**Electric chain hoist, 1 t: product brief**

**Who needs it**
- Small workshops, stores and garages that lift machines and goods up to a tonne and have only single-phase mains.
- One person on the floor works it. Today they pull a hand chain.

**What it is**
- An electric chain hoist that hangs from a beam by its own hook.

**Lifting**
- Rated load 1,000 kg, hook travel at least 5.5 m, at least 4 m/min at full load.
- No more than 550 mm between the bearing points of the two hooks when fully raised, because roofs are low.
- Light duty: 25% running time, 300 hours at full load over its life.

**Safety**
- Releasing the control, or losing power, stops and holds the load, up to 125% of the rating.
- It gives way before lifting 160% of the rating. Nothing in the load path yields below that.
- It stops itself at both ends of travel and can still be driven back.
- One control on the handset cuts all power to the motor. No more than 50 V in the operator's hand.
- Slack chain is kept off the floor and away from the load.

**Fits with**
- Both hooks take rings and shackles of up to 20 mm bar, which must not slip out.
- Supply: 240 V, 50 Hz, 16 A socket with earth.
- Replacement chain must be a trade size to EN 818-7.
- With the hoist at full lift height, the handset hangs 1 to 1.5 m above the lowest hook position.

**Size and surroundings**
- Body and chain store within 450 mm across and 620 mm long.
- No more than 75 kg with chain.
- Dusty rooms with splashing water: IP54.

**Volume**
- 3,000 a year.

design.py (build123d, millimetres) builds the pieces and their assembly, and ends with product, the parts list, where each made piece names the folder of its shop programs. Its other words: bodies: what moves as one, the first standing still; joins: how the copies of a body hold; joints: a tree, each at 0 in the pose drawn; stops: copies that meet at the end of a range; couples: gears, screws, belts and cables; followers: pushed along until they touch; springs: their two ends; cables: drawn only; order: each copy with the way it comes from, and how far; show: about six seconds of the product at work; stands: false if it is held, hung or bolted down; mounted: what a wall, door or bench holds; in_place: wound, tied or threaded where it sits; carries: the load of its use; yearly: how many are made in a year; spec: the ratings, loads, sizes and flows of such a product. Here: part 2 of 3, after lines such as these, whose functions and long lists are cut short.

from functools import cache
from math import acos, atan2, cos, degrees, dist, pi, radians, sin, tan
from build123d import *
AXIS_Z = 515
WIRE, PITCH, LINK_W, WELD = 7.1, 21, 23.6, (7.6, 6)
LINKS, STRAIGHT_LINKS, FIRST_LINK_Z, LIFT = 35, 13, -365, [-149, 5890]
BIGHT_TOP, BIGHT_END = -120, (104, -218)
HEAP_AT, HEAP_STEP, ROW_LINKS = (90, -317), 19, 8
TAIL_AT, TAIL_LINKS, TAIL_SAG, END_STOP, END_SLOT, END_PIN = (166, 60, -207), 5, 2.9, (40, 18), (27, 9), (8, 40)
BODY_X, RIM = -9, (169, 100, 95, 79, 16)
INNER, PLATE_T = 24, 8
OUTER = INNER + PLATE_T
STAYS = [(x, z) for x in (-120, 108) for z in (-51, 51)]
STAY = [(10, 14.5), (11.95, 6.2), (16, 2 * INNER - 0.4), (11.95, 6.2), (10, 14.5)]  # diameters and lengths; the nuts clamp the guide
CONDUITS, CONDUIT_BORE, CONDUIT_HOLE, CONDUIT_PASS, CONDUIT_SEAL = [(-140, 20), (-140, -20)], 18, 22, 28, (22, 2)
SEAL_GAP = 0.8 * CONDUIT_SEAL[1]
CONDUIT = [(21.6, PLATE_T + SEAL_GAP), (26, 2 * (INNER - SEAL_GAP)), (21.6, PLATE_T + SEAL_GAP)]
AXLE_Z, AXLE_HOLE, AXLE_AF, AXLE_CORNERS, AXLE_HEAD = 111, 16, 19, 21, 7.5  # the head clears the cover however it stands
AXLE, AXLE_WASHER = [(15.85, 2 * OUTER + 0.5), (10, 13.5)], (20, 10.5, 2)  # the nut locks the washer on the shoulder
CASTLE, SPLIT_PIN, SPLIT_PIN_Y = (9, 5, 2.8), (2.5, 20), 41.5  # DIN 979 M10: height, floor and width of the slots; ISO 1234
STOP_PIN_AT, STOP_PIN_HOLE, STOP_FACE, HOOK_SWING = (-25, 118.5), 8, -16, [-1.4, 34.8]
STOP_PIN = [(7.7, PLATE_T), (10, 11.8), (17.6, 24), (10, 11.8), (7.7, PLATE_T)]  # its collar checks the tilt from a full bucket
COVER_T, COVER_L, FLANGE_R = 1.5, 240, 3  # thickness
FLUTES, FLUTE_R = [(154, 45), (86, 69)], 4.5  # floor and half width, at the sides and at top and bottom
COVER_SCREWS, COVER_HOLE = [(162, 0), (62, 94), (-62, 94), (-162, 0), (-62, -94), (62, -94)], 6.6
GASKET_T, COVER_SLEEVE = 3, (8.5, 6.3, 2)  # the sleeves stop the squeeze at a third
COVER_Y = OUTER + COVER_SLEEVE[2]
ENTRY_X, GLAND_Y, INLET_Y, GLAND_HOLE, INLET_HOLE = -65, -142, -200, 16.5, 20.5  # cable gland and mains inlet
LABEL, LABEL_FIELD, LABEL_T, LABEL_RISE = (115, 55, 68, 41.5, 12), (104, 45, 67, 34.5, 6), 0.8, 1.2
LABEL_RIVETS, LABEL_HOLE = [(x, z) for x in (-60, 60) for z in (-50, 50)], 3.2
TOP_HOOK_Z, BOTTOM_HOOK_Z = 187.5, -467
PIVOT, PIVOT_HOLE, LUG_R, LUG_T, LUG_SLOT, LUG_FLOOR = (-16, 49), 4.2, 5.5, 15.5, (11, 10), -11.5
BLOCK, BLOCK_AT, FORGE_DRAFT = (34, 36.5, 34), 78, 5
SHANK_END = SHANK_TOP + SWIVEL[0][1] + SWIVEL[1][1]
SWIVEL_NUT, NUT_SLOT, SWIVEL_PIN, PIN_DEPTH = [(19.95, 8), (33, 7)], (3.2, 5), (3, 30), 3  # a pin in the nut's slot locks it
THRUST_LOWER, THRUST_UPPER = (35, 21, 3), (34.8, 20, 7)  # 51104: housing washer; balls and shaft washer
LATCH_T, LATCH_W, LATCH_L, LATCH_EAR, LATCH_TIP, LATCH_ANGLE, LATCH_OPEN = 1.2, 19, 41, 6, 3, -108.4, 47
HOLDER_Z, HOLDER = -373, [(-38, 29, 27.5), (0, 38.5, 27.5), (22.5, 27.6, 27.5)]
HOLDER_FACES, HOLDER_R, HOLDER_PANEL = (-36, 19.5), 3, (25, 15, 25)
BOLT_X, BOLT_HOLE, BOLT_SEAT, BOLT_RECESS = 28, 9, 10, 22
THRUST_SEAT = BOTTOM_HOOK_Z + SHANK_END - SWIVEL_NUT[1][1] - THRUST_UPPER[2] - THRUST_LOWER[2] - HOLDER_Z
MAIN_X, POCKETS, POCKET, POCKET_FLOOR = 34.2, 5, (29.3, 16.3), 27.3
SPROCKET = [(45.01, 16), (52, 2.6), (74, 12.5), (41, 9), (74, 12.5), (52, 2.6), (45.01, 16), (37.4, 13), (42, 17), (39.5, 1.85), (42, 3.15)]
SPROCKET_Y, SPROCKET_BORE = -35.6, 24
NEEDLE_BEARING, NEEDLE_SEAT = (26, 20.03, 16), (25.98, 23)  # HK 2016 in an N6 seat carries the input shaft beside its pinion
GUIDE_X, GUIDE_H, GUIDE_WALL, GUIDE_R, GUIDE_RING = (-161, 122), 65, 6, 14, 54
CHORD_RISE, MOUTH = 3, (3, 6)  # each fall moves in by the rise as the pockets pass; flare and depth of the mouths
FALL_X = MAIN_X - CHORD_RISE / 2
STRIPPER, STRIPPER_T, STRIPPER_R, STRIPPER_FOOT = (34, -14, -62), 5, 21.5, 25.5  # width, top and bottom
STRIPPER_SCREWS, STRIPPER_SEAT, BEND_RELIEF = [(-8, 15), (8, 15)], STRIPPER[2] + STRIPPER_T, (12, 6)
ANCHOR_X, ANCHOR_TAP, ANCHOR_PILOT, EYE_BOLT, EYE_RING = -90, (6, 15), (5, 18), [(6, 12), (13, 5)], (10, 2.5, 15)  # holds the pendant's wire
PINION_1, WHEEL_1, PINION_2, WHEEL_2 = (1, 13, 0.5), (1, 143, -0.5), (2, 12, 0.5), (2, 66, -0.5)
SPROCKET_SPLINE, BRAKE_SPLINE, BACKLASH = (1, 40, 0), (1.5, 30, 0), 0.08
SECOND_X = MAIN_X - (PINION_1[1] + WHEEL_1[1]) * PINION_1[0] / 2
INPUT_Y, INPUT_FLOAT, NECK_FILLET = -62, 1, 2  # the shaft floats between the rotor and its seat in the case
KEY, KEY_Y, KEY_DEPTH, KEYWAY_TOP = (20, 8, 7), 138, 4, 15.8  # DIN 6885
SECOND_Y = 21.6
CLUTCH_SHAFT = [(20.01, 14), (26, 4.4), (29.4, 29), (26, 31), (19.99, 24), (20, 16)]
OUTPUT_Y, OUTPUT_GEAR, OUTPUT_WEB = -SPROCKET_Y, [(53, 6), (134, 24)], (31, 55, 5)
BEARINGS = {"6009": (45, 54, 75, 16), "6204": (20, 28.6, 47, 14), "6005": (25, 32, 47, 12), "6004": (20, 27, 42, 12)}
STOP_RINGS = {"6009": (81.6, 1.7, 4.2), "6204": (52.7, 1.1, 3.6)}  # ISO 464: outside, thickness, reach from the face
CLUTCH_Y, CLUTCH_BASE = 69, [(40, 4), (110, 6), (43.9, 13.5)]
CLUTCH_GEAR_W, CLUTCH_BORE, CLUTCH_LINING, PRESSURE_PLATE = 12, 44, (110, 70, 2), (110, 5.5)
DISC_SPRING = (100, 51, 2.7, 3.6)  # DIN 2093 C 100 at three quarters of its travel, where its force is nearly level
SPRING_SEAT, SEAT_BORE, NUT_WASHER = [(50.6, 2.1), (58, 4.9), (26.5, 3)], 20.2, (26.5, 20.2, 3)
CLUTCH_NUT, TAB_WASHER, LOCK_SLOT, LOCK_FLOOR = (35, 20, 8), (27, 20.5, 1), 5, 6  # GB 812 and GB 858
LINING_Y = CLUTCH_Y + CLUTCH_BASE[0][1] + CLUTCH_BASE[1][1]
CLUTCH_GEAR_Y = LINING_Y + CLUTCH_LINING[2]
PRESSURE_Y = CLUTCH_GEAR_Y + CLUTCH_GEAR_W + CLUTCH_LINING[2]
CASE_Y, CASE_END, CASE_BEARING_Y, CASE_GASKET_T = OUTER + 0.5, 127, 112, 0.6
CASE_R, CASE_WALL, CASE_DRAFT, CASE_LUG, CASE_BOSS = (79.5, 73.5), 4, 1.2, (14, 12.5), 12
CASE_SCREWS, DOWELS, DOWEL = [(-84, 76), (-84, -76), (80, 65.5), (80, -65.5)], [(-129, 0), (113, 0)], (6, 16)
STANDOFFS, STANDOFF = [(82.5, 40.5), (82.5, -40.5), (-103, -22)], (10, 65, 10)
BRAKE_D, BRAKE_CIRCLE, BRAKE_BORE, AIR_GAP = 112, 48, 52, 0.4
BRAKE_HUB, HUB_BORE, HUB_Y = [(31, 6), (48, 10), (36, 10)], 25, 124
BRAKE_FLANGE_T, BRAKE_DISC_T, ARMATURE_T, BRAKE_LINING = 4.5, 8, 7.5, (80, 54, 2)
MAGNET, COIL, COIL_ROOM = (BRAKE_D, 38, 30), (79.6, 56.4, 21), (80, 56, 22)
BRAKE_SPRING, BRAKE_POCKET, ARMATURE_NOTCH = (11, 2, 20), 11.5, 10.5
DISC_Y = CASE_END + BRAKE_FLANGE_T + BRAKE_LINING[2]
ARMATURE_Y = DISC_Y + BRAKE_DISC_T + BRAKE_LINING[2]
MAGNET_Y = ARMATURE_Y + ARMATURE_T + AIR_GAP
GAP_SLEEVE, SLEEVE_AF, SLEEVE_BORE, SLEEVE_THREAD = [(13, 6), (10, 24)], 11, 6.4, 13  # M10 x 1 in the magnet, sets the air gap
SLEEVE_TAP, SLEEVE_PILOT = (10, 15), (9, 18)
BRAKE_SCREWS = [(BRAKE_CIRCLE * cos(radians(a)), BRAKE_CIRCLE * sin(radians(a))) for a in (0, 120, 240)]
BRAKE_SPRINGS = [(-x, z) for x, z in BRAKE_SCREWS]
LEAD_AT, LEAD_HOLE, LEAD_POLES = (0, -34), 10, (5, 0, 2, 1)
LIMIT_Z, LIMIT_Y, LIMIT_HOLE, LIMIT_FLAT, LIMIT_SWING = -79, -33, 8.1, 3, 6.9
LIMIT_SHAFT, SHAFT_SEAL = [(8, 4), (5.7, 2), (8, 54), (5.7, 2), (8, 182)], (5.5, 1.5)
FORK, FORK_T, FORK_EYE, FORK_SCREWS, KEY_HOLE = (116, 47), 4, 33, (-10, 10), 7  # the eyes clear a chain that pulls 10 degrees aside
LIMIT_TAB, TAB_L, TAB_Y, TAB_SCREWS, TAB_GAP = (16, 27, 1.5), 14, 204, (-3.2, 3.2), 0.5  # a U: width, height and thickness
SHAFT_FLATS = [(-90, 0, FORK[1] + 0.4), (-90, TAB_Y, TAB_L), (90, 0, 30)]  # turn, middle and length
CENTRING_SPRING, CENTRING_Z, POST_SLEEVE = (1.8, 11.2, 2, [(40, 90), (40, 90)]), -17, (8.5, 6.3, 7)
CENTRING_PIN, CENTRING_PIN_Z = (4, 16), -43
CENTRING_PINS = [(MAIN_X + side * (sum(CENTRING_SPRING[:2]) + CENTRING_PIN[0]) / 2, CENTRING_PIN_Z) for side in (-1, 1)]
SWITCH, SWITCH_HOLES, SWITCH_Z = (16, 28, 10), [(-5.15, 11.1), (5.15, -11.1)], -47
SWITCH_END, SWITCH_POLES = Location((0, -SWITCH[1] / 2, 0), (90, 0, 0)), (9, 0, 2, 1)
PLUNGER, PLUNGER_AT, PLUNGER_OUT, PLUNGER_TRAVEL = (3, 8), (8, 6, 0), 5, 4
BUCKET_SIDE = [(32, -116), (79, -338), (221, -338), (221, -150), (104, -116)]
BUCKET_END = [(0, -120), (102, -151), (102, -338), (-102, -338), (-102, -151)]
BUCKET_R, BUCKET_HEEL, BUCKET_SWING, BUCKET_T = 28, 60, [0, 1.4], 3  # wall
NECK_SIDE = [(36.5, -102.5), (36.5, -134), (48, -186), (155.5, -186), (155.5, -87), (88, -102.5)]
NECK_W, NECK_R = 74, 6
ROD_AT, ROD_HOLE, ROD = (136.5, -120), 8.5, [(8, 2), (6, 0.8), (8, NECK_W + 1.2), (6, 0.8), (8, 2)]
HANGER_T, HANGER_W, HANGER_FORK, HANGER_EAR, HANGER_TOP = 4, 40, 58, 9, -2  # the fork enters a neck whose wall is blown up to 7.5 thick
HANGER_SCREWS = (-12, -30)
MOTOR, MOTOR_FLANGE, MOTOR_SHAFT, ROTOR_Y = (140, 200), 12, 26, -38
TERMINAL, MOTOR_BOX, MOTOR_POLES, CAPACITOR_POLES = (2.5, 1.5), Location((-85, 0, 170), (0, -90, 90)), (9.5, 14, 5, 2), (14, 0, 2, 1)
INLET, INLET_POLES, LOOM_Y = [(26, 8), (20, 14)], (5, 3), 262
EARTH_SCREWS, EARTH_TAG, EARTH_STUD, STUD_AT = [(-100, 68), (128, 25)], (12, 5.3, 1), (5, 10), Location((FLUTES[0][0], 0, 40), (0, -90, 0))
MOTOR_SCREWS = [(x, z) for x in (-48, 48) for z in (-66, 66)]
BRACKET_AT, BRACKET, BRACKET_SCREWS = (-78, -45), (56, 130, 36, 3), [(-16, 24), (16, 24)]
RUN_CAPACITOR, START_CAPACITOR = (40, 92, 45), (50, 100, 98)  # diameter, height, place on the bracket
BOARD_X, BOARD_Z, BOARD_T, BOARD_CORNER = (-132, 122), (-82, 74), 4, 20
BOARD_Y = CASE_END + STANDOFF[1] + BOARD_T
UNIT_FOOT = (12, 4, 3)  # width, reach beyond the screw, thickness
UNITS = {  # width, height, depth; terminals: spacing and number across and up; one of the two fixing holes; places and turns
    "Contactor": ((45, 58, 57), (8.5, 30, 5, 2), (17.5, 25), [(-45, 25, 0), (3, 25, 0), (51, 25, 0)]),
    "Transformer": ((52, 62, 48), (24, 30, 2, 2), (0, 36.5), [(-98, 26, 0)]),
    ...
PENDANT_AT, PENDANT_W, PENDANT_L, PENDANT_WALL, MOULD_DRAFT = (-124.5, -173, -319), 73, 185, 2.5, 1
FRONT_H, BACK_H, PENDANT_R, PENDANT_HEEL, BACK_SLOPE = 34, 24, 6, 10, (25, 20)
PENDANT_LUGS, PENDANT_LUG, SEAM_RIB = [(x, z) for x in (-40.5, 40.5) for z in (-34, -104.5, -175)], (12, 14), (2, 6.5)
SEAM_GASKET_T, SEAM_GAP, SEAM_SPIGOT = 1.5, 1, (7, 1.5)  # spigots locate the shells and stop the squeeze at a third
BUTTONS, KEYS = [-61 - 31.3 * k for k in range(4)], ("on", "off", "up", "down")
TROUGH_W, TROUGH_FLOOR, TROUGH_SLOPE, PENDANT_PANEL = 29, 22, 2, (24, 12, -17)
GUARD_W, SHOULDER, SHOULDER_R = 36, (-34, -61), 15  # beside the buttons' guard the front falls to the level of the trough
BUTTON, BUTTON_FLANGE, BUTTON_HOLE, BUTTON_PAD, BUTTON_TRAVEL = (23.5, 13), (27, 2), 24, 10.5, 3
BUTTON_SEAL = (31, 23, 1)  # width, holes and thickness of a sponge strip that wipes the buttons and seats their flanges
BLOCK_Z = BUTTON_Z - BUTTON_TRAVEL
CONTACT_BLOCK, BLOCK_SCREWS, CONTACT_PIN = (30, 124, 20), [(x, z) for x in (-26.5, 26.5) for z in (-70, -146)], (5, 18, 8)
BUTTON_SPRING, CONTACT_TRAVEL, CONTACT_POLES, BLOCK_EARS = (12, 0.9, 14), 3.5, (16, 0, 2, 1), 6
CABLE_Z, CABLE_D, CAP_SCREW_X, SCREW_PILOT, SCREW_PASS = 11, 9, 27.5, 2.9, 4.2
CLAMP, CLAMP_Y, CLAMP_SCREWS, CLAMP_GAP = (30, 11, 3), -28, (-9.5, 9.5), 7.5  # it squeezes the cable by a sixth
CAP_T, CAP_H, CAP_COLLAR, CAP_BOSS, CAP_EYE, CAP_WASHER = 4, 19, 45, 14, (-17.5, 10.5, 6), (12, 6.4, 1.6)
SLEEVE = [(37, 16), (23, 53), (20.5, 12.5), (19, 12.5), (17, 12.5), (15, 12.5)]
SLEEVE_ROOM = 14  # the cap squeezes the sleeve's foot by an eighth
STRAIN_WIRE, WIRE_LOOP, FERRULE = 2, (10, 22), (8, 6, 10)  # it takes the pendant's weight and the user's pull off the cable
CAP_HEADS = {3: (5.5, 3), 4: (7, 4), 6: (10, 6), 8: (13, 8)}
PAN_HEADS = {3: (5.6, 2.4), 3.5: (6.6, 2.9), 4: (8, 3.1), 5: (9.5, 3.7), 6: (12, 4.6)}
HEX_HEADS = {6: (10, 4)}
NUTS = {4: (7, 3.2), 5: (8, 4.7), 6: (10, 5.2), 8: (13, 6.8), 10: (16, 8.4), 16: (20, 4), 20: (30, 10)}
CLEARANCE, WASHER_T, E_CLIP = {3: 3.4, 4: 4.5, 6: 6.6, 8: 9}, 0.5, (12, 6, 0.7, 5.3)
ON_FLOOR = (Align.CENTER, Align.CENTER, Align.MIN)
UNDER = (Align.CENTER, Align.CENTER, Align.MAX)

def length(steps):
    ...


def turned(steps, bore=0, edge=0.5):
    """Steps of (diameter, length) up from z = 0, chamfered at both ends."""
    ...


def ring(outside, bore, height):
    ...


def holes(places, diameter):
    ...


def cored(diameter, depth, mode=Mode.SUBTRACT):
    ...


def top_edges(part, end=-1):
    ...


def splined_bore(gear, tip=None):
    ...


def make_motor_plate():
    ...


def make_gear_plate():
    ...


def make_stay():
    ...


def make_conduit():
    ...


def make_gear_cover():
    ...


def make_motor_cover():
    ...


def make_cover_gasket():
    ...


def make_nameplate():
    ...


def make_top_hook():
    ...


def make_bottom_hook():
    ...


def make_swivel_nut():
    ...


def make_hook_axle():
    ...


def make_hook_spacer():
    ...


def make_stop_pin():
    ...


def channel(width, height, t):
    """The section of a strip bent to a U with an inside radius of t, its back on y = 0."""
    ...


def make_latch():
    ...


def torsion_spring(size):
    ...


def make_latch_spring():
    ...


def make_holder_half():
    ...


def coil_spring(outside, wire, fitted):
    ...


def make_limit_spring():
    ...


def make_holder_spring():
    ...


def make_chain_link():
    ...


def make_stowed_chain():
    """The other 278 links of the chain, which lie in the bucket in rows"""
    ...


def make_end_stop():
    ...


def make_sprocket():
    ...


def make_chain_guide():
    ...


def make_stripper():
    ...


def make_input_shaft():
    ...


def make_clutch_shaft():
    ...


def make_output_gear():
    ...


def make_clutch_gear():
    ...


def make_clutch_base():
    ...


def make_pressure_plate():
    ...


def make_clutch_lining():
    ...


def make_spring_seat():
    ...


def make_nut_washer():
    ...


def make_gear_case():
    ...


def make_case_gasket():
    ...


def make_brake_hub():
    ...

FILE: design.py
def make_brake_disc():
    with BuildPart() as disc:
        with BuildSketch():
            Circle(BRAKE_LINING[0] / 2)
            add(splined_bore(BRAKE_SPLINE), mode=Mode.SUBTRACT)
        extrude(amount=BRAKE_DISC_T)
    return disc.part


def make_brake_lining():
    return ring(*BRAKE_LINING)


def make_brake_flange():
    with BuildPart() as flange:
        add(ring(BRAKE_D, BRAKE_BORE, BRAKE_FLANGE_T))
        holes(BRAKE_SCREWS, CLEARANCE[6])
    return flange.part

def make_armature():
    with BuildPart() as armature:
        add(ring(BRAKE_D, MAGNET[1], ARMATURE_T))
        with BuildSketch(), PolarLocations(BRAKE_D / 2, len(BRAKE_SCREWS)):
            SlotCenterToCenter(BRAKE_D - 2 * BRAKE_CIRCLE, ARMATURE_NOTCH)
        extrude(amount=ARMATURE_T, mode=Mode.SUBTRACT)
    return armature.part


def make_magnet_body():
    with BuildPart() as body:
        add(turned([MAGNET[::2]], MAGNET[1]))
        add(ring(*COIL_ROOM), mode=Mode.SUBTRACT)
        holes(BRAKE_SCREWS, CLEARANCE[6])
        holes([LEAD_AT], LEAD_HOLE)
        with Locations(*BRAKE_SCREWS):
            for d, depth in (SLEEVE_PILOT, SLEEVE_TAP):
                Hole(d / 2, depth)
        with Locations(*BRAKE_SPRINGS):
            Hole(BRAKE_POCKET / 2, BRAKE_SPRING[2] - AIR_GAP)
    return body.part


def make_gap_sleeve():
    with BuildPart() as sleeve:
        add(turned(GAP_SLEEVE, SLEEVE_BORE, 1))
        add(hexagon(SLEEVE_AF, length(GAP_SLEEVE)), mode=Mode.INTERSECT)
    return sleeve.part


def make_brake_spring():
    return coil_spring(*BRAKE_SPRING)


# ---- Travel limiter

def make_limiter_shaft():
    with BuildPart() as shaft:
        add(turned(LIMIT_SHAFT))
        for turn, y, long in SHAFT_FLATS:
            with Locations(Location((0, 0, y - LIMIT_Y), turn) * Location((LIMIT_FLAT, 0, 0), (0, 90, 0))):
                Box(long, 10, 5, align=ON_FLOOR, mode=Mode.SUBTRACT)
        for middle, screws, d in ((0, FORK_SCREWS, CLEARANCE[4]), (TAB_Y, TAB_SCREWS, 3)):
            holes([Location((0, 0, middle + y - LIMIT_Y), (90, 0, 0)) for y in screws], d)
    return shaft.part


def fork_blank():
    """Two eyes for the falls, and two holes through which a key reaches the stripper's screws."""
    with BuildSketch() as blank:
        SlotOverall(*FORK)
        with Locations((-FALL_X, 0), (FALL_X, 0)):
            SlotCenterToCenter(CHORD_RISE, FORK_EYE, mode=Mode.SUBTRACT)
        with Locations(*[(x, -y) for x, y in STRIPPER_SCREWS]):
            Circle(KEY_HOLE / 2, mode=Mode.SUBTRACT)
    return blank.sketch


def make_limiter_fork():
    with BuildPart() as fork:
        extrude(fork_blank(), FORK_T)
        holes([(0, y) for y in FORK_SCREWS], 4)
    return fork.part


def make_limiter_tab():
    with BuildPart() as tab:
        extrude(Plane.XZ * channel(*LIMIT_TAB), TAB_L / 2, both=True)
        holes([(0, y) for y in TAB_SCREWS], CLEARANCE[3])
    return tab.part


def make_centring_spring():
    return torsion_spring(CENTRING_SPRING)


# ---- Bucket

def bucket_form(inset=0, top=-70):
    """The bucket's outside or inside, with the neck carried up to top."""
    with BuildPart() as neck:
        with BuildSketch(Plane.XZ):
            Polygon((NECK_SIDE[0][0], top + inset), *NECK_SIDE[1:4], (NECK_SIDE[4][0], top + inset), align=None)
            offset(amount=-NECK_R)
        extrude(amount=NECK_W / 2 - NECK_R, both=True)
        offset(amount=NECK_R - inset, kind=Kind.ARC)
    with BuildPart() as form:
        with BuildSketch(Plane.XZ) as side:
            Polygon(*BUCKET_SIDE, align=None)
            fillet(side.vertices().sort_by_distance(BUCKET_SIDE[1])[0], BUCKET_HEEL)
            offset(amount=-BUCKET_R)
        extrude(amount=BUCKET_END[1][0], both=True)
        with BuildSketch(Plane.YZ):
            Polygon(*reversed(BUCKET_END), align=None)
            offset(amount=-BUCKET_R)
        extrude(amount=BUCKET_SIDE[2][0], mode=Mode.INTERSECT)
        offset(amount=BUCKET_R - inset, kind=Kind.ARC)
        add(neck.part)
        fillet(form.edges(Select.NEW), 2 + inset)
    return Pos(-ROD_AT[0], 0, -ROD_AT[1]) * form.part


def make_bucket():
    left, *_, right, knee = NECK_SIDE
    with BuildPart() as bucket:
        add(bucket_form())
        add(bucket_form(BUCKET_T), mode=Mode.SUBTRACT)
        with BuildSketch(Plane.XZ), Locations((-ROD_AT[0], -ROD_AT[1])):
            beyond = Vector(right) * 2 - Vector(knee)
            Polygon((0, left[1]), knee, beyond, (beyond.X, 0), (0, 0), align=None)
        extrude(amount=NECK_W, both=True, mode=Mode.SUBTRACT)
        holes([Rot(90, 0, 0)], ROD_HOLE)
    return bucket.part


def hanger_ear():
    with BuildSketch() as ear:
        SlotCenterPoint((-20, 0), (0, 0), 2 * HANGER_EAR)
    return ear.sketch


def hanger_strap():
    with BuildSketch() as strap:
        RectangleRounded(HANGER_W, HANGER_TOP - ROD_AT[1], 4, align=(Align.CENTER, Align.MIN))
        with Locations(*[(0, z - ROD_AT[1]) for z in HANGER_SCREWS]):
            Circle(CLEARANCE[6] / 2, mode=Mode.SUBTRACT)
    return strap.sketch


def make_bucket_hanger():
    back_x = GUIDE_X[1] - ROD_AT[0]
    with BuildPart() as hanger:
        with BuildSketch(Location((back_x, 0, 0), -90)):
            add(channel(HANGER_FORK, 30, HANGER_T))
        extrude(amount=HANGER_EAR, both=True)
        extrude(Plane.XZ * hanger_ear(), HANGER_FORK, both=True, mode=Mode.INTERSECT)
        extrude(Plane.YZ.offset(back_x) * hanger_strap(), HANGER_T)
        holes([Rot(90, 0, 0)], ROD_HOLE)
    return hanger.part


def make_bucket_rod():
    return turned(ROD)


# ---- Electrical carriers

def unit_screws():
    return [(Pos(x, z) * Rot(0, 0, turn) * Pos(Vector(fixing) * side)).position
            for _, _, fixing, places in UNITS.values() for x, z, turn in places for side in (-1, 1)]


def switch_x(side):
    return MAIN_X + side * (LIMIT_TAB[0] / 2 + TAB_GAP + PLUNGER_OUT + SWITCH[0] / 2)


def switch_screws():
    return [(switch_x(side) - side * x, SWITCH_Z - z) for side in (-1, 1) for x, z in SWITCH_HOLES]

def make_electrical_board():
    with BuildPart() as board:
        with BuildSketch() as outline:
            with Locations((BOARD_X[0], BOARD_Z[0])):
                Rectangle(BOARD_X[1] - BOARD_X[0], BOARD_Z[1] - BOARD_Z[0], align=Align.MIN)
            chamfer(outline.vertices(), BOARD_CORNER)
            SlotCenterPoint((MAIN_X, BOARD_Z[0]), (MAIN_X, LIMIT_Z), LIMIT_HOLE + 0.3, mode=Mode.SUBTRACT)
        extrude(amount=BOARD_T)
        holes(STANDOFFS, CLEARANCE[6])
        holes(unit_screws(), 4)
        holes(switch_screws(), 3)
        holes([(MAIN_X, CENTRING_Z)], 6)
        holes(CENTRING_PINS, CENTRING_PIN[0])
    return board.part


def make_capacitor_bracket():
    width, reach, foot, t = BRACKET
    with BuildPart() as bracket:
        with BuildSketch(Plane.YZ):
            with Locations((-reach, 0)):
                add(channel(2 * reach, foot, t))
            Rectangle(2 * reach, 2 * foot, mode=Mode.INTERSECT)
        extrude(amount=width / 2, both=True)
        holes([(0, -RUN_CAPACITOR[2]), (0, -START_CAPACITOR[2])], CLEARANCE[8])
        holes([Location((x, 0, z), (90, 0, 0)) for x, z in BRACKET_SCREWS], CLEARANCE[6])
    return bracket.part

# ---- Pendant

def pendant_form(height, inset, slope=None):
    """The outside or the room of one pendant shell, from the seam up: the back has a slope, the front a shoulder."""
    with BuildPart() as form:
        with BuildSketch(Pos(0, -PENDANT_L / 2)):
            Rectangle(PENDANT_W - 2 * inset, PENDANT_L - 2 * inset)
        extrude(amount=height - inset, taper=MOULD_DRAFT)
        if slope:
            split(bisect_by=Plane((0, -slope[0], height), z_dir=(0, slope[1], slope[0])).offset(-inset), keep=Keep.BOTTOM)
        else:
            with BuildSketch(Plane.YZ) as side:
                Polygon((10, -10), (10, height), (SHOULDER[0], height), (SHOULDER[1], TROUGH_FLOOR), (-2 * PENDANT_L, TROUGH_FLOOR), (-2 * PENDANT_L, -10), align=None)
                fillet(side.vertices().filter_by_position(Axis.X, *SHOULDER[::-1]), SHOULDER_R)
                if inset:
                    offset(amount=-inset)
            extrude(amount=PENDANT_W, both=True, mode=Mode.INTERSECT)
        fillet(form.faces().sort_by(Axis.Y)[0].edges().sort_by(Axis.Z)[-1], PENDANT_HEEL - inset)
        sides = form.faces().sort_by(Axis.X)
        fillet([side.edges().sort_by(Axis.Z)[-1] for side in (sides[0], sides[-1])], PENDANT_R - inset)
    return form.part


def pendant_lugs():
    with BuildPart() as lugs:
        with BuildSketch(), Locations(*[(0, z) for _, z in PENDANT_LUGS[:3]]):
            SlotCenterToCenter(2 * PENDANT_LUGS[-1][0], PENDANT_LUG[0])
        extrude(amount=PENDANT_LUG[1], taper=MOULD_DRAFT)
        with BuildSketch(Pos(0, PENDANT_LUGS[0][1])):
            RectangleRounded(PENDANT_W + 2 * SEAM_RIB[0], PENDANT_L + PENDANT_LUGS[0][1] + SEAM_RIB[0], 3, align=(Align.CENTER, Align.MAX))
        extrude(amount=SEAM_RIB[1], taper=MOULD_DRAFT)
    return lugs.part


def button_row(width, floor, top, slope):
    """A slot round the buttons that runs out at the foot; width holds at the trough's floor."""
    with BuildPart() as row:
        with BuildSketch(Plane.XY.offset(floor)):
            SlotCenterPoint((0, -PENDANT_L), (0, BUTTONS[0] + 2), width + 2 * (floor - TROUGH_FLOOR) * tan(radians(slope)))
        extrude(amount=top - floor, taper=-slope)
    return row.part


def trough(grow):
    return button_row(TROUGH_W + 2 * grow, TROUGH_FLOOR - grow, FRONT_H + 1, TROUGH_SLOPE)


def button_guard():
    with BuildPart() as guard:
        add(button_row(GUARD_W, SEAM_RIB[1], FRONT_H + 1, -TROUGH_SLOPE))
        add(pendant_form(FRONT_H, 0, BACK_SLOPE), mode=Mode.INTERSECT)
    return guard.part


def cap_holes():
    return [((0, 0, CABLE_Z), CABLE_D + 1), ((-CAP_SCREW_X, 0, CABLE_Z), CLEARANCE[6]), ((CAP_SCREW_X, 0, CABLE_Z), CLEARANCE[6])]


def front_room():
    with BuildPart() as room:
        add(pendant_form(FRONT_H, PENDANT_WALL))
        add(trough(PENDANT_WALL), mode=Mode.SUBTRACT)
        with BuildSketch(Pos(0, CLAMP_Y, FRONT_H)):
            Rectangle(2 * CLAMP_SCREWS[1], PENDANT_WALL)
        extrude(amount=CABLE_Z + CLAMP_GAP / 2 - FRONT_H, taper=MOULD_DRAFT, mode=Mode.SUBTRACT)
        for places, z, top in ((BLOCK_SCREWS, BLOCK_Z - BLOCK_EARS, TROUGH_FLOOR), ([(x, CLAMP_Y) for x in CLAMP_SCREWS], CABLE_Z - CLAMP_GAP / 2, FRONT_H)):
            with Locations(*[(x, y, z) for x, y in places]):
                Cone(3.5, 3.8, top - z, align=ON_FLOOR, mode=Mode.SUBTRACT)
                cored(SCREW_PILOT, top - PENDANT_WALL - z, Mode.ADD)
        with Locations(*PENDANT_LUGS):
            cored(SCREW_PILOT, PENDANT_LUG[1] - 2, Mode.ADD)
            cored(SEAM_SPIGOT[0] + 0.2, SEAM_SPIGOT[1], Mode.ADD)
    return room.part


def make_pendant_front():
    with BuildPart() as shell:
        add([pendant_form(FRONT_H, 0), pendant_lugs(), button_guard()])
        add([trough(0), front_room()], mode=Mode.SUBTRACT)
        holes([(0, y) for y in BUTTONS], BUTTON_HOLE)
        with BuildSketch(Pos(0, PENDANT_PANEL[2], FRONT_H)):
            RectangleRounded(*PENDANT_PANEL[:2], 2)
        extrude(amount=-0.6, mode=Mode.SUBTRACT)
        for place, d in cap_holes():
            with Locations(place):
                Cylinder(d / 2, 3 * PENDANT_WALL, rotation=(90, 0, 0), mode=Mode.SUBTRACT)
    return shell.part


def make_pendant_back():
    with BuildPart() as shell:
        add([pendant_form(BACK_H, 0, BACK_SLOPE), pendant_lugs()])
        add(pendant_form(BACK_H, PENDANT_WALL, BACK_SLOPE), mode=Mode.SUBTRACT)
        reach = SEAM_GAP + SEAM_SPIGOT[1]
        with Locations(*[(x, y, -reach) for x, y in PENDANT_LUGS]):
            Cone(SEAM_SPIGOT[0] / 2 - 0.05, SEAM_SPIGOT[0] / 2, reach, align=ON_FLOOR)
            cored(SCREW_PASS, PENDANT_LUG[1] + reach)
    return shell.part


def make_pendant_gasket():
    with BuildPart() as gasket:
        with BuildSketch():
            add([part.faces().sort_by(Axis.Z)[0] for part in (pendant_form(FRONT_H, 0), pendant_lugs())])
            add(pendant_form(FRONT_H, PENDANT_WALL).faces().sort_by(Axis.Z)[0], mode=Mode.SUBTRACT)
        extrude(amount=SEAM_GASKET_T, dir=(0, 0, 1))
        holes(PENDANT_LUGS, SEAM_SPIGOT[0])
    return gasket.part


def make_button_seal():
    with BuildPart() as seal:
        with BuildSketch():
            SlotCenterPoint((0, sum(BUTTONS) / 4), (0, BUTTONS[0]), BUTTON_SEAL[0])
        extrude(amount=BUTTON_SEAL[2])
        holes([(0, y) for y in BUTTONS], BUTTON_SEAL[1])
    return seal.part


def make_pendant_cap():
    eye_y, eye_z, eye_d = CAP_EYE
    with BuildPart() as cap:
        with BuildSketch(Pos(0, CABLE_Z - (FRONT_H - SEAM_GAP - BACK_H) / 2)):
            RectangleRounded(PENDANT_W, FRONT_H + SEAM_GAP + BACK_H, PENDANT_R)
        extrude(amount=CAP_T, taper=MOULD_DRAFT)
        for x, d in ((0, CAP_COLLAR), (-CAP_SCREW_X, CAP_BOSS), (CAP_SCREW_X, CAP_BOSS)):
            with Locations((x, 0)):
                Cone(d / 2 + 0.3, d / 2, CAP_H, align=ON_FLOOR)
        with BuildPart() as eye:
            with BuildSketch(Pos(0, CABLE_Z + SEAM_GAP + BACK_H - 0.5)):
                Rectangle(CAP_T, 15, align=(Align.CENTER, Align.MAX))
            extrude(amount=CAP_H, taper=MOULD_DRAFT)
            fillet(top_edges(eye).sort_by(Axis.Y)[-1], 7)
            holes([Location((0, CABLE_Z - eye_y, eye_z), (0, 90, 0))], eye_d)
        Cone(SLEEVE[0][0] / 2 + 1.3, SLEEVE[0][0] / 2 + 1, SLEEVE_ROOM, align=ON_FLOOR, mode=Mode.SUBTRACT)
        cored(SLEEVE[1][0] + 0.4, CAP_H)
        with Locations((-CAP_SCREW_X, 0), (CAP_SCREW_X, 0)):
            cored(CAP_BOSS / 2, CAP_H)
    return cap.part


def make_cable_clamp():
    with BuildPart() as clamp:
        with BuildSketch():
            SlotOverall(*CLAMP[:2])
        extrude(amount=CLAMP[2])
        holes([(x, 0) for x in CLAMP_SCREWS], SCREW_PASS)
    return clamp.part


def make_cable_sleeve():
    return turned(SLEEVE, CABLE_D)


def make_button():
    (d, height), wall = BUTTON, 2
    with BuildPart() as button:
        Cylinder(BUTTON_FLANGE[0] / 2, BUTTON_FLANGE[1], align=ON_FLOOR)
        Cone(d / 2, d / 2 - 0.12, height, align=ON_FLOOR)
        fillet(top_edges(button), 1.5)
        Cone(d / 2 - wall, d / 2 - wall - 0.2, height - wall, align=ON_FLOOR, mode=Mode.SUBTRACT)
        with Locations((0, 0, height - wall)):
            Cone(3.9, 4.1, height - wall - 1, align=UNDER)
        cored(CONTACT_PIN[0] + 0.4, CONTACT_PIN[2] - BUTTON_TRAVEL)
        cored(CONTACT_PIN[0] - 2, height - wall - 0.5)
        with BuildSketch(Plane.XY.offset(height)):
            RectangleRounded(BUTTON_PAD, BUTTON_PAD, 3)
        extrude(amount=-0.5, mode=Mode.SUBTRACT)
    return button.part


def make_button_spring():
    return coil_spring(*BUTTON_SPRING)


# ---- Bought parts

@cache
def make_cap_screw(d, long):
    across, high = CAP_HEADS[d]
    with BuildPart() as screw:
        with Locations((0, 0, -long)):
            add(turned([(d, long), (across, high)], edge=0.1 * d))
        with BuildSketch(Plane.XY.offset(high)):
            RegularPolygon(0.45 * d, 6)
        extrude(amount=-high / 2, mode=Mode.SUBTRACT)
    return screw.part


@cache
def make_pan_screw(d, long):
    across, high = PAN_HEADS[d]
    with BuildPart() as screw:
        Cylinder(d / 2, long, align=UNDER)
        Cylinder(across / 2, high, align=ON_FLOOR)
        fillet(top_edges(screw), high / 2)
        with Locations(Location((0, 0, high)), Location((0, 0, high), 90)):
            Box(d, d / 5, high, mode=Mode.SUBTRACT)
    return screw.part


def hexagon(across, height):
    with BuildPart() as bar:
        with BuildSketch():
            RegularPolygon(across / 2, 6, major_radius=False)
        extrude(amount=height)
    return bar.part


def make_hex_screw(d, long):
    with BuildPart() as screw:
        add(hexagon(*HEX_HEADS[d]))
        Cylinder(d / 2, long, align=UNDER)
    return screw.part


@cache
def make_nut(d, insert=0):
    across, high = NUTS[d]
    with BuildPart() as nut:
        add(hexagon(across, high))
        Cylinder(0.46 * across, high + insert, align=ON_FLOOR)
        Hole(d / 2)
    return nut.part


def make_castle_nut(d):
    high, floor, slot = CASTLE
    with BuildPart() as nut:
        add(hexagon(NUTS[d][0], high))
        Hole(d / 2)
        with Locations((0, 0, floor)), PolarLocations(0, 3):
            Box(slot, 2 * d, high, align=ON_FLOOR, mode=Mode.SUBTRACT)
    return nut.part


def make_split_pin():
    """Its eye at the origin, its legs spread beyond the nut."""
    r, across = SPLIT_PIN[0] / 2 - 0.1, NUTS[10][0] + 0.5
    with BuildPart() as pin:
        Cylinder(r, across, align=ON_FLOOR)
        with Locations((0, 0, -1.7 * r)):
            Torus(1.5 * r, r / 2, rotation=(0, 90, 0))
        with Locations(*[Location((0, 0, across - r / 2), (spread, 0, 0)) for spread in (-60, 60)]):
            Cylinder(r / 2, SPLIT_PIN[1] - across + r / 2, align=ON_FLOOR)
    return pin.part


def make_eye_bolt():
    with BuildPart() as bolt:
        with Locations((0, 0, -EYE_BOLT[0][1])):
            add(turned(EYE_BOLT))
        with Locations((0, 0, EYE_RING[2])):
            Torus(*EYE_RING[:2], rotation=(90, 0, 0))
    return bolt.part


def make_ferrule():
    with BuildPart() as ferrule:
        with BuildSketch():
            SlotOverall(*FERRULE[:2])
            SlotOverall(2 * STRAIN_WIRE, STRAIN_WIRE, mode=Mode.SUBTRACT)
        extrude(amount=FERRULE[2])
    return ferrule.part


def make_spring_washer(d):
    return ring(2 * d, 1.05 * d, WASHER_T)


def make_rivet(d, grip):
    across, high = 0.875 * d, 0.6 * d
    with BuildPart() as rivet:
        with BuildSketch(Plane.XZ):
            with BuildLine():
                Polyline((0, high), (0, -grip / 2), (d / 2, -grip / 2), (d / 2, 0), (across, 0))
                TangentArc((0, high), (across, 0), tangent=(1, 0))
            make_face()
        revolve(axis=Axis.Z)
        mirror(about=Plane.XY.offset(-grip / 2))
    return rivet.part


def make_clip(outside, groove, thick, gap):
    with BuildPart() as clip:
        add(ring(outside, groove, thick))
        with Locations((outside / 2, 0)):
            Box(outside, gap, 2 * thick, mode=Mode.SUBTRACT)
    return clip.part


def make_o_ring(bore, cord):
    with BuildPart() as seal:
        Torus((bore + cord) / 2, cord / 2)
    return seal.part


def make_clutch_nut():
    with BuildPart() as nut:
        add(ring(*CLUTCH_NUT))
        with PolarLocations(CLUTCH_NUT[0] / 2, 4):
            Box(LOCK_SLOT, LOCK_SLOT, CLUTCH_NUT[2], align=ON_FLOOR, mode=Mode.SUBTRACT)
    return nut.part


def make_tab_washer():
    outside, _, t = TAB_WASHER
    wide, slot_floor = LOCK_SLOT - 0.2, (CLUTCH_NUT[0] - LOCK_SLOT) / 2
    with BuildPart() as washer:
        add(ring(*TAB_WASHER))
        for start, end, high in ((LOCK_FLOOR + t, outside / 2, t), (outside / 2 - t, slot_floor + t, t), (slot_floor + 0.2, slot_floor + 0.2 + t, 4 * t)):
            with Locations(((start + end) / 2, 0)):
                Box(end - start, wide, high, align=ON_FLOOR)
    return washer.part


def make_key():
    with BuildPart() as key:
        with BuildSketch():
            SlotOverall(*KEY[:2])
        extrude(amount=KEY[2])
    return key.part


def make_inner_ring(name):
    bore, shoulder, _, width = BEARINGS[name]
    return ring(shoulder, bore, width)


def make_outer_ring(name):
    _, shoulder, outside, width = BEARINGS[name]
    with BuildPart() as outer:
        add(ring(outside, shoulder + 0.2, width))
        if name in STOP_RINGS:
            d, thick, reach = STOP_RINGS[name]
            with Locations((0, 0, reach)):
                add(ring(d, outside - 2, -thick))
    return outer.part


def make_disc_spring():
    outside, bore, thick, height = DISC_SPRING
    with BuildPart() as spring:
        with BuildSketch(Plane.XZ):
            Polygon((outside / 2, 0), (outside / 2, thick), (bore / 2, height), (bore / 2, height - thick), align=None)
        revolve(axis=Axis.Z)
    return spring.part


def make_brake_coil():
    with BuildPart() as coil:
        add(ring(*COIL))
        with Locations(LEAD_AT):
            Cylinder(LEAD_HOLE / 2 - 0.25, MAGNET[2], align=ON_FLOOR)
            with Locations((0, 0, MAGNET[2])), GridLocations(*LEAD_POLES):
                Cylinder(*TERMINAL, align=ON_FLOOR)
    return coil.part


def make_standoff():
    with BuildPart() as standoff:
        add(hexagon(*STANDOFF[:2]))
        Cylinder(3, STANDOFF[2], align=UNDER)
        with Locations((0, 0, STANDOFF[1])):
            Hole(3, 14)
    return standoff.part


def make_motor():
    with BuildPart() as motor:
        add(turned([MOTOR], MOTOR_SHAFT + 0.1, 2))
        with BuildSketch():
            for place in MOTOR_SCREWS[:2]:
                SlotCenterPoint((0, 0), place, 20)
        extrude(amount=MOTOR_FLANGE)
        Hole(BEARINGS["6009"][2] / 2 + 0.01, MOTOR_FLANGE)
        holes(MOTOR_SCREWS, CLEARANCE[8])
        with Locations(MOTOR_BOX):
            Box(50, 30, 20, align=UNDER)
            with GridLocations(*MOTOR_POLES):
                Cylinder(*TERMINAL, align=ON_FLOOR)
    return motor.part


def make_rotor():
    with BuildPart() as rotor:
        add(turned([(MOTOR_SHAFT, MOTOR[1] + OUTER + ROTOR_Y)]))
        extrude(splined_bore(PINION_1), ROTOR_Y - INPUT_Y + INPUT_FLOAT, dir=(0, 0, 1), mode=Mode.SUBTRACT)
    return rotor.part


def make_capacitor(d, height, _):
    with BuildPart() as capacitor:
        add(turned([(d, height)], edge=1.5))
        Cylinder(4, 12, align=UNDER)
        with GridLocations(*CAPACITOR_POLES), Locations((0, 0, height)):
            Cylinder(*TERMINAL, align=ON_FLOOR)
    return capacitor.part


def make_unit(name):
    (width, height, depth), poles, (x, y), _ = UNITS[name]
    with BuildPart() as unit:
        Box(width, height, depth, align=ON_FLOOR)
        Box(UNIT_FOOT[0], 2 * (y + UNIT_FOOT[1]), UNIT_FOOT[2], align=ON_FLOOR)
        with Locations((x, -y, depth), (-x, y, depth)):
            CounterBoreHole(CLEARANCE[4] / 2, CLEARANCE[4], depth - UNIT_FOOT[2])
        with Locations((0, 0, depth)), GridLocations(*poles):
            Cylinder(*TERMINAL, align=ON_FLOOR)
    return unit.part


def make_limit_switch():
    with BuildPart() as switch:
        Box(*SWITCH)
        holes(SWITCH_HOLES, CLEARANCE[3])
        with Locations(Location(PLUNGER_AT, (0, 90, 0))):
            Hole(PLUNGER[0] / 2 + 0.05, PLUNGER[1] - PLUNGER_OUT + PLUNGER_TRAVEL)
        with Locations(SWITCH_END), GridLocations(*SWITCH_POLES):
            Cylinder(*TERMINAL, align=ON_FLOOR)
    return switch.part


def make_contact_block():
    with BuildPart() as block:
        with Locations((0, sum(BUTTONS) / 4)):
            Box(*CONTACT_BLOCK, align=UNDER)
        with Locations(*[(0, y, -BLOCK_EARS) for _, y in BLOCK_SCREWS[:2]]):
            Box(2 * BLOCK_SCREWS[-1][0] + 9, 10, UNIT_FOOT[2], align=UNDER)
        holes(BLOCK_SCREWS, 4)
        with Locations(*[(0, y) for y in BUTTONS]):
            Hole(CONTACT_PIN[0] / 2 + 0.05, CONTACT_PIN[1] - CONTACT_PIN[2] + CONTACT_TRAVEL)
            with Locations((0, 0, -CONTACT_BLOCK[2])), GridLocations(*CONTACT_POLES):
                Cylinder(*TERMINAL, align=UNDER)
    return block.part


def make_gland():
    with BuildPart() as gland:
        with Locations((0, 0, -8)):
            add(turned([(16, 11.5), (15.2, 2), (21.2, 19.5)], edge=1))
        add(hexagon(19, 3.5))
        Hole(CABLE_D / 2)
    return gland.part


def make_mains_inlet():
    with BuildPart() as inlet:
        with Locations((0, 0, -INLET[0][1])):
            add(turned(INLET))
            Hole(8, 14)
        with PolarLocations(*INLET_POLES), Locations((0, 0, INLET[1][1] + TERMINAL[1])):
            Cylinder(1.5, length(INLET), align=UNDER)
    return inlet.part


# ---- How the chain lies

SPANS = [PITCH + (WIRE if k % 2 else -WIRE) for k in range(LINKS)]  # upright and flat links turn about the flat ones' wire


def solve(rising, low, high):
    for _ in range(30):
        middle = (low + high) / 2
        low, high = (middle, high) if rising(middle) < 0 else (low, middle)
    return middle


def track(run):
    """Up the load fall, over the sprocket and down again; run counts from the level of the axis."""
    wrap = min(max(run / MAIN_X, 0), pi)
    return MAIN_X * (1 - cos(wrap)), MAIN_X * sin(wrap) - abs(run - MAIN_X * wrap)


def lean(a, b):
    return degrees(atan2(b[0] - a[0], b[1] - a[1]))


def knuckles(lift, leans):
    points = [(0, FIRST_LINK_Z - SPANS[0] / 2 + lift)]
    for span, angle in zip(SPANS, leans):
        points.append((points[-1][0] + span * sin(radians(angle)), points[-1][1] + span * cos(radians(angle))))
    return points

@cache
def link_leans(lift):
    """Each link's angle from upright with the hook raised by lift; the slack folds into a bight in the bucket."""
    runs = [FIRST_LINK_Z - SPANS[0] / 2 + lift]
    for span in SPANS:
        runs.append(solve(lambda run: dist(track(run), track(runs[-1])) - span, runs[-1], runs[-1] + 2 * span))
    plumb = [lean(track(a), track(b)) for a, b in zip(runs, runs[1:])]
    start = pi * MAIN_X - BIGHT_TOP
    shares = [max(((a + b) / 2 - start) / (runs[-2] - start), 0) for a, b in zip(runs, runs[1:-1])]

    def folded(sway, drift):
        return [angle - sway * sin(1.5 * pi * share) - drift * sin(pi * share) for angle, share in zip(plumb, shares)] + [270]

    drift = 0
    for _ in range(6):
        sway = solve(lambda s: knuckles(lift, folded(s, drift))[-2][1] - BIGHT_END[1], 0, 130)
        drift = solve(lambda d: knuckles(lift, folded(sway, d))[-2][0] - BIGHT_END[0], -40, 40)
    return folded(sway, drift)


# ---- Places

def at(x, y, z):
    return Pos(x, y, AXIS_Z + z)


def front(x, y, z, turn=0):
    """A piece's z points to the motor side."""
    return at(x, y, z) * Rot(90, 0, turn)


def back(x, y, z, turn=0):
    """A piece's z points to the gear side."""
    return at(x, y, z) * Rot(-90, 0, turn)


def right(x, y, z):
    return at(x, y, z) * Plane.YZ.location


def both_sides(places, y, shift=0):
    return [side(x + shift, way * y, z) for side, way in ((front, -1), (back, 1)) for x, z in places]


def each(places, piece):
    return [place * piece for place in places]


FLIP = Rot(0, 180, 0)
HOOKS = [back(0, 0, TOP_HOOK_Z), front(0, 0, BOTTOM_HOOK_Z)]
PIVOTS = [hook * Pos(PIVOT) for hook in HOOKS]
COIL_PLACE = back(MAIN_X, MAGNET_Y + COIL_ROOM[2] - COIL[2], 0)
PENDANT = front(*PENDANT_AT)
CAP = at(*PENDANT_AT) * Pos(0, -CABLE_Z)
CAP_SEATS = [CAP * Pos(x, 0) * seat for seat in (Pos(0, 0, CAP_H), Location((0, 0, -PENDANT_WALL - 0.3), (180, 0, 90))) for x in (-CAP_SCREW_X, CAP_SCREW_X)]
GRIP = PENDANT * Pos(0, CLAMP_Y, CABLE_Z - CLAMP_GAP / 2) * FLIP

TAIL = at(*TAIL_AT) * Rot(0, -90, 0)
SWITCHES = [back(switch_x(side), BOARD_Y + SWITCH[2] / 2, SWITCH_Z) * Rot(0, 90 + 90 * side, 0) for side in (-1, 1)]
CAPACITORS = [at(BRACKET_AT[0], -OUTER - y, BRACKET_AT[1] + BRACKET[3]) for _, _, y in (RUN_CAPACITOR, START_CAPACITOR)]
UNIT_PLACES = {name: [back(x, BOARD_Y, z, turn) for x, z, turn in places] for name, (*_, places) in UNITS.items()}
STUDS = [cover * STUD_AT for cover in both_sides([(BODY_X, 0)], COVER_Y)]
EARTHS = both_sides(EARTH_SCREWS, OUTER) + [stud * Pos(0, 0, COVER_T) for stud in STUDS]
GLAND, MAINS = (at(ENTRY_X, y, -FLUTES[1][0]) for y in (GLAND_Y, INLET_Y))
POST = back(MAIN_X, BOARD_Y + CAP_WASHER[2], CENTRING_Z)
CENTRING_COIL = POST * Pos(0, 0, POST_SLEEVE[2] / 2)
ANCHOR = at(ANCHOR_X, 0, -GUIDE_H) * FLIP
WIRE_EYES = [ANCHOR * Location((0, 0, EYE_RING[2] + EYE_RING[0] - EYE_RING[1] - STRAIN_WIRE / 2), 90),
             CAP * Pos(0, CABLE_Z - CAP_EYE[0], CAP_EYE[1] + (CAP_EYE[2] - STRAIN_WIRE) / 2)]
KNUCKLES = knuckles(0, link_leans(0))
CHAIN_PER_DEGREE = 2 * POCKETS * PITCH / 360
SPROCKET_TURN = (FIRST_LINK_Z / CHAIN_PER_DEGREE) % (360 / POCKETS)
CLUTCH_TURN = (180 - SPROCKET_TURN * WHEEL_2[1]) / PINION_2[1]
BEARING_END = CASE_BEARING_Y + BEARINGS["6004"][3]

if __name__ == "__main__":
    assembly = Compound(children=[
        front(0, OUTER, 0) * make_gear_plate(),  # Gear plate-1
        front(0, -INNER, 0) * make_motor_plate(),  # Motor plate-1
        *each([back(x, -length(STAY) / 2, z) for x, z in STAYS], make_stay()),  # Stay
        *each(both_sides(STAYS, OUTER), make_spring_washer(10)),  # Stay washer
        *each(both_sides(STAYS, OUTER + WASHER_T), make_nut(10)),  # Stay nut
        *each([back(x, -length(CONDUIT) / 2, z) for x, z in CONDUITS], make_conduit()),  # Conduit
        *each(both_sides(CONDUITS, INNER - SEAL_GAP / 2), make_o_ring(*CONDUIT_SEAL)),  # Conduit seal
        front(BODY_X, -COVER_Y, 0) * make_motor_cover(),  # Motor cover-1
        back(BODY_X, COVER_Y, 0) * make_gear_cover(),  # Gear cover-1
        *each(both_sides([(BODY_X, 0)], OUTER), make_cover_gasket()),  # Cover gasket
        *each(both_sides(COVER_SCREWS, OUTER, BODY_X), ring(*COVER_SLEEVE)),  # Cover sleeve
        *each(both_sides(COVER_SCREWS, COVER_Y + COVER_T, BODY_X), make_cap_screw(6, 10)),  # Cover screw
        *each(both_sides([(BODY_X, 0)], COVER_Y + COVER_L), make_nameplate()),  # Nameplate
        *each(both_sides(LABEL_RIVETS, COVER_Y + COVER_L + LABEL_T, BODY_X), make_rivet(3, COVER_T + LABEL_T)),  # Nameplate rivet

        HOOKS[0] * make_top_hook(),  # Top hook-1
        back(0, -OUTER, AXLE_Z) * make_hook_axle(),  # Hook axle-1
        back(0, AXLE[0][1] - OUTER, AXLE_Z) * ring(*AXLE_WASHER),  # Axle washer-1
        back(0, AXLE[0][1] - OUTER + AXLE_WASHER[2], AXLE_Z, 90) * make_castle_nut(10),  # Axle nut-1
        right(-NUTS[10][0] / 2, SPLIT_PIN_Y, AXLE_Z) * make_split_pin(),  # Split pin-1
        *each(both_sides([(0, AXLE_Z)], BLOCK[2] / 2 + 0.25), make_hook_spacer()),  # Hook spacer
        back(STOP_PIN_AT[0], -length(STOP_PIN) / 2, STOP_PIN_AT[1]) * make_stop_pin(),  # Stop pin-1
        HOOKS[1] * make_bottom_hook(),  # Bottom hook-1
        at(0, 0, HOLDER_Z + THRUST_SEAT) * ring(*THRUST_LOWER),  # Thrust bearing lower-1
        at(0, 0, HOLDER_Z + THRUST_SEAT + THRUST_LOWER[2]) * ring(*THRUST_UPPER),  # Thrust bearing upper-1
        at(0, 0, BOTTOM_HOOK_Z + SHANK_END - length(SWIVEL_NUT)) * make_swivel_nut(),  # Swivel nut-1
        back(0, -SWIVEL_PIN[1] / 2, BOTTOM_HOOK_Z + SHANK_END - PIN_DEPTH) * turned([SWIVEL_PIN], 1.8, 0.3),  # Swivel pin-1
        *each([pivot * Rot(0, 0, LATCH_ANGLE) for pivot in PIVOTS], make_latch()),  # Latch
        *each(PIVOTS, make_latch_spring()),  # Latch spring
        *each([pivot * Pos(0, 0, LATCH_W / 2 + 0.1) for pivot in PIVOTS], make_pan_screw(4, 25)),  # Latch screw
        *each([pivot * FLIP * Pos(0, 0, LATCH_W / 2 + 0.1) for pivot in PIVOTS], make_nut(4, 1.8)),  # Latch nut
        *each([front(0, 0, HOLDER_Z), front(0, 0, HOLDER_Z) * FLIP], make_holder_half()),  # Holder half
        *each([front(x, -BOLT_SEAT, HOLDER_Z) for x in (-BOLT_X, BOLT_X)], make_cap_screw(8, 30)),  # Holder bolt
        *each([back(x, BOLT_SEAT, HOLDER_Z) for x in (-BOLT_X, BOLT_X)], make_spring_washer(8)),  # Holder washer
        *each([back(x, BOLT_SEAT + WASHER_T, HOLDER_Z) for x in (-BOLT_X, BOLT_X)], make_nut(8)),  # Holder nut

        *each([at((a[0] + b[0]) / 2, 0, (a[1] + b[1]) / 2) * Rot(0, lean(a, b), -90 * (k % 2))
               for k, (a, b) in enumerate(zip(KNUCKLES, KNUCKLES[1:]))], make_chain_link()),  # Chain link
        at(HEAP_AT[0], 0, HEAP_AT[1]) * make_stowed_chain(),  # Stowed chain-1
        at(0, 0, HOLDER_Z + HOLDER_FACES[1]) * make_holder_spring(),  # Holder spring-1
        TAIL * Pos(-TAIL_SAG, 0, END_STOP[1] / 2) * make_limit_spring(),  # Limit spring-1
        TAIL * Pos(0, 0, -END_STOP[1] / 2) * make_end_stop(),  # End stop-1
        TAIL * Rot(90, 0, 0) * Pos(0, 0, -END_PIN[1] / 2) * turned([END_PIN], 5),  # End stop pin-1
        back(MAIN_X, SPROCKET_Y, 0, SPROCKET_TURN) * make_sprocket(),  # Sprocket-1
        *each(both_sides([(MAIN_X, 0)], OUTPUT_Y - SPROCKET[0][1]), make_inner_ring("6009")),  # Sprocket bearing inner
        *each(both_sides([(MAIN_X, 0)], OUTPUT_Y - SPROCKET[0][1]), make_outer_ring("6009")),  # Sprocket bearing outer
        back(MAIN_X, SPROCKET_Y + length(SPROCKET) - NEEDLE_SEAT[1], 0) * ring(*NEEDLE_BEARING),  # Needle bearing-1
        front(0, 0, 0) * make_chain_guide(),  # Chain guide-1
        front(MAIN_X, STRIPPER_T / 2, 0) * make_stripper(),  # Stripper-1
        *each([at(MAIN_X + x, -y, STRIPPER[2]) * FLIP for x, y in STRIPPER_SCREWS], make_cap_screw(6, 16)),  # Stripper screw

        back(MAIN_X, OUTPUT_Y, 0, SPROCKET_TURN) * make_output_gear(),  # Output gear-1
        back(MAIN_X, OUTPUT_Y + length(OUTPUT_GEAR), 0) * make_clip(48.5, 39.5, 1.75, 6),  # Gear circlip-1
        back(MAIN_X, INPUT_Y, 0) * make_input_shaft(),  # Input shaft-1
        back(MAIN_X, CASE_BEARING_Y, 0) * make_inner_ring("6005"),  # Input bearing inner-1
        back(MAIN_X, CASE_BEARING_Y, 0) * make_outer_ring("6005"),  # Input bearing outer-1
        back(SECOND_X, SECOND_Y, 0, CLUTCH_TURN) * make_clutch_shaft(),  # Clutch shaft-1
        front(SECOND_X, SECOND_Y + CLUTCH_SHAFT[0][1], 0) * make_inner_ring("6204"),  # Pinion bearing inner-1
        front(SECOND_X, SECOND_Y + CLUTCH_SHAFT[0][1], 0) * make_outer_ring("6204"),  # Pinion bearing outer-1
        back(SECOND_X, CASE_BEARING_Y, 0) * make_inner_ring("6004"),  # Clutch bearing inner-1
        back(SECOND_X, CASE_BEARING_Y, 0) * make_outer_ring("6004"),  # Clutch bearing outer-1
        back(SECOND_X, CLUTCH_Y, 0, CLUTCH_TURN) * make_clutch_base(),  # Clutch base-1
        back(SECOND_X, CLUTCH_GEAR_Y, 0) * make_clutch_gear(),  # Clutch gear-1
        *each([back(SECOND_X, y, 0) for y in (LINING_Y, CLUTCH_GEAR_Y + CLUTCH_GEAR_W)], make_clutch_lining()),  # Clutch lining
        back(SECOND_X, PRESSURE_Y, 0, CLUTCH_TURN) * make_pressure_plate(),  # Pressure plate-1
        back(SECOND_X, PRESSURE_Y + PRESSURE_PLATE[1], 0) * make_disc_spring(),  # Disc spring-1
        back(SECOND_X, CASE_BEARING_Y - length(SPRING_SEAT), 0) * make_spring_seat(),  # Spring seat-1
        back(SECOND_X, BEARING_END, 0) * make_nut_washer(),  # Nut washer-1
        back(SECOND_X, BEARING_END + NUT_WASHER[2], 0, CLUTCH_TURN) * make_tab_washer(),  # Tab washer-1
        back(SECOND_X, BEARING_END + NUT_WASHER[2] + TAB_WASHER[2], 0, CLUTCH_TURN) * make_clutch_nut(),  # Clutch nut-1
        back(0, OUTER, 0) * make_case_gasket(),  # Case gasket-1
        back(0, CASE_Y, 0) * make_gear_case(),  # Gear case-1
        *each([back(x, INNER + 1, z) for x, z in DOWELS], turned([DOWEL], 3.6)),  # Dowel
        *each([back(x, CASE_Y + CASE_LUG[1], z) for x, z in CASE_SCREWS], make_cap_screw(6, 20)),  # Case screw

        back(MAIN_X, HUB_Y, 0) * make_brake_hub(),  # Brake hub-1
        right(MAIN_X + HUB_BORE / 2 - KEY_DEPTH, KEY_Y, 0) * make_key(),  # Key-1
        back(MAIN_X, HUB_Y + length(BRAKE_HUB), 0) * make_clip(30, 23.9, 1.2, 4),  # Hub circlip-1
        back(MAIN_X, CASE_END, 0) * make_brake_flange(),  # Brake flange-1
        back(MAIN_X, DISC_Y, 0) * make_brake_disc(),  # Brake disc-1
        *each([front(MAIN_X, y, 0) for y in (DISC_Y, ARMATURE_Y)], make_brake_lining()),  # Brake lining
        back(MAIN_X, ARMATURE_Y, 0) * make_armature(),  # Armature-1
        back(MAIN_X, MAGNET_Y, 0) * make_magnet_body(),  # Magnet body-1
        COIL_PLACE * make_brake_coil(),  # Brake coil-1
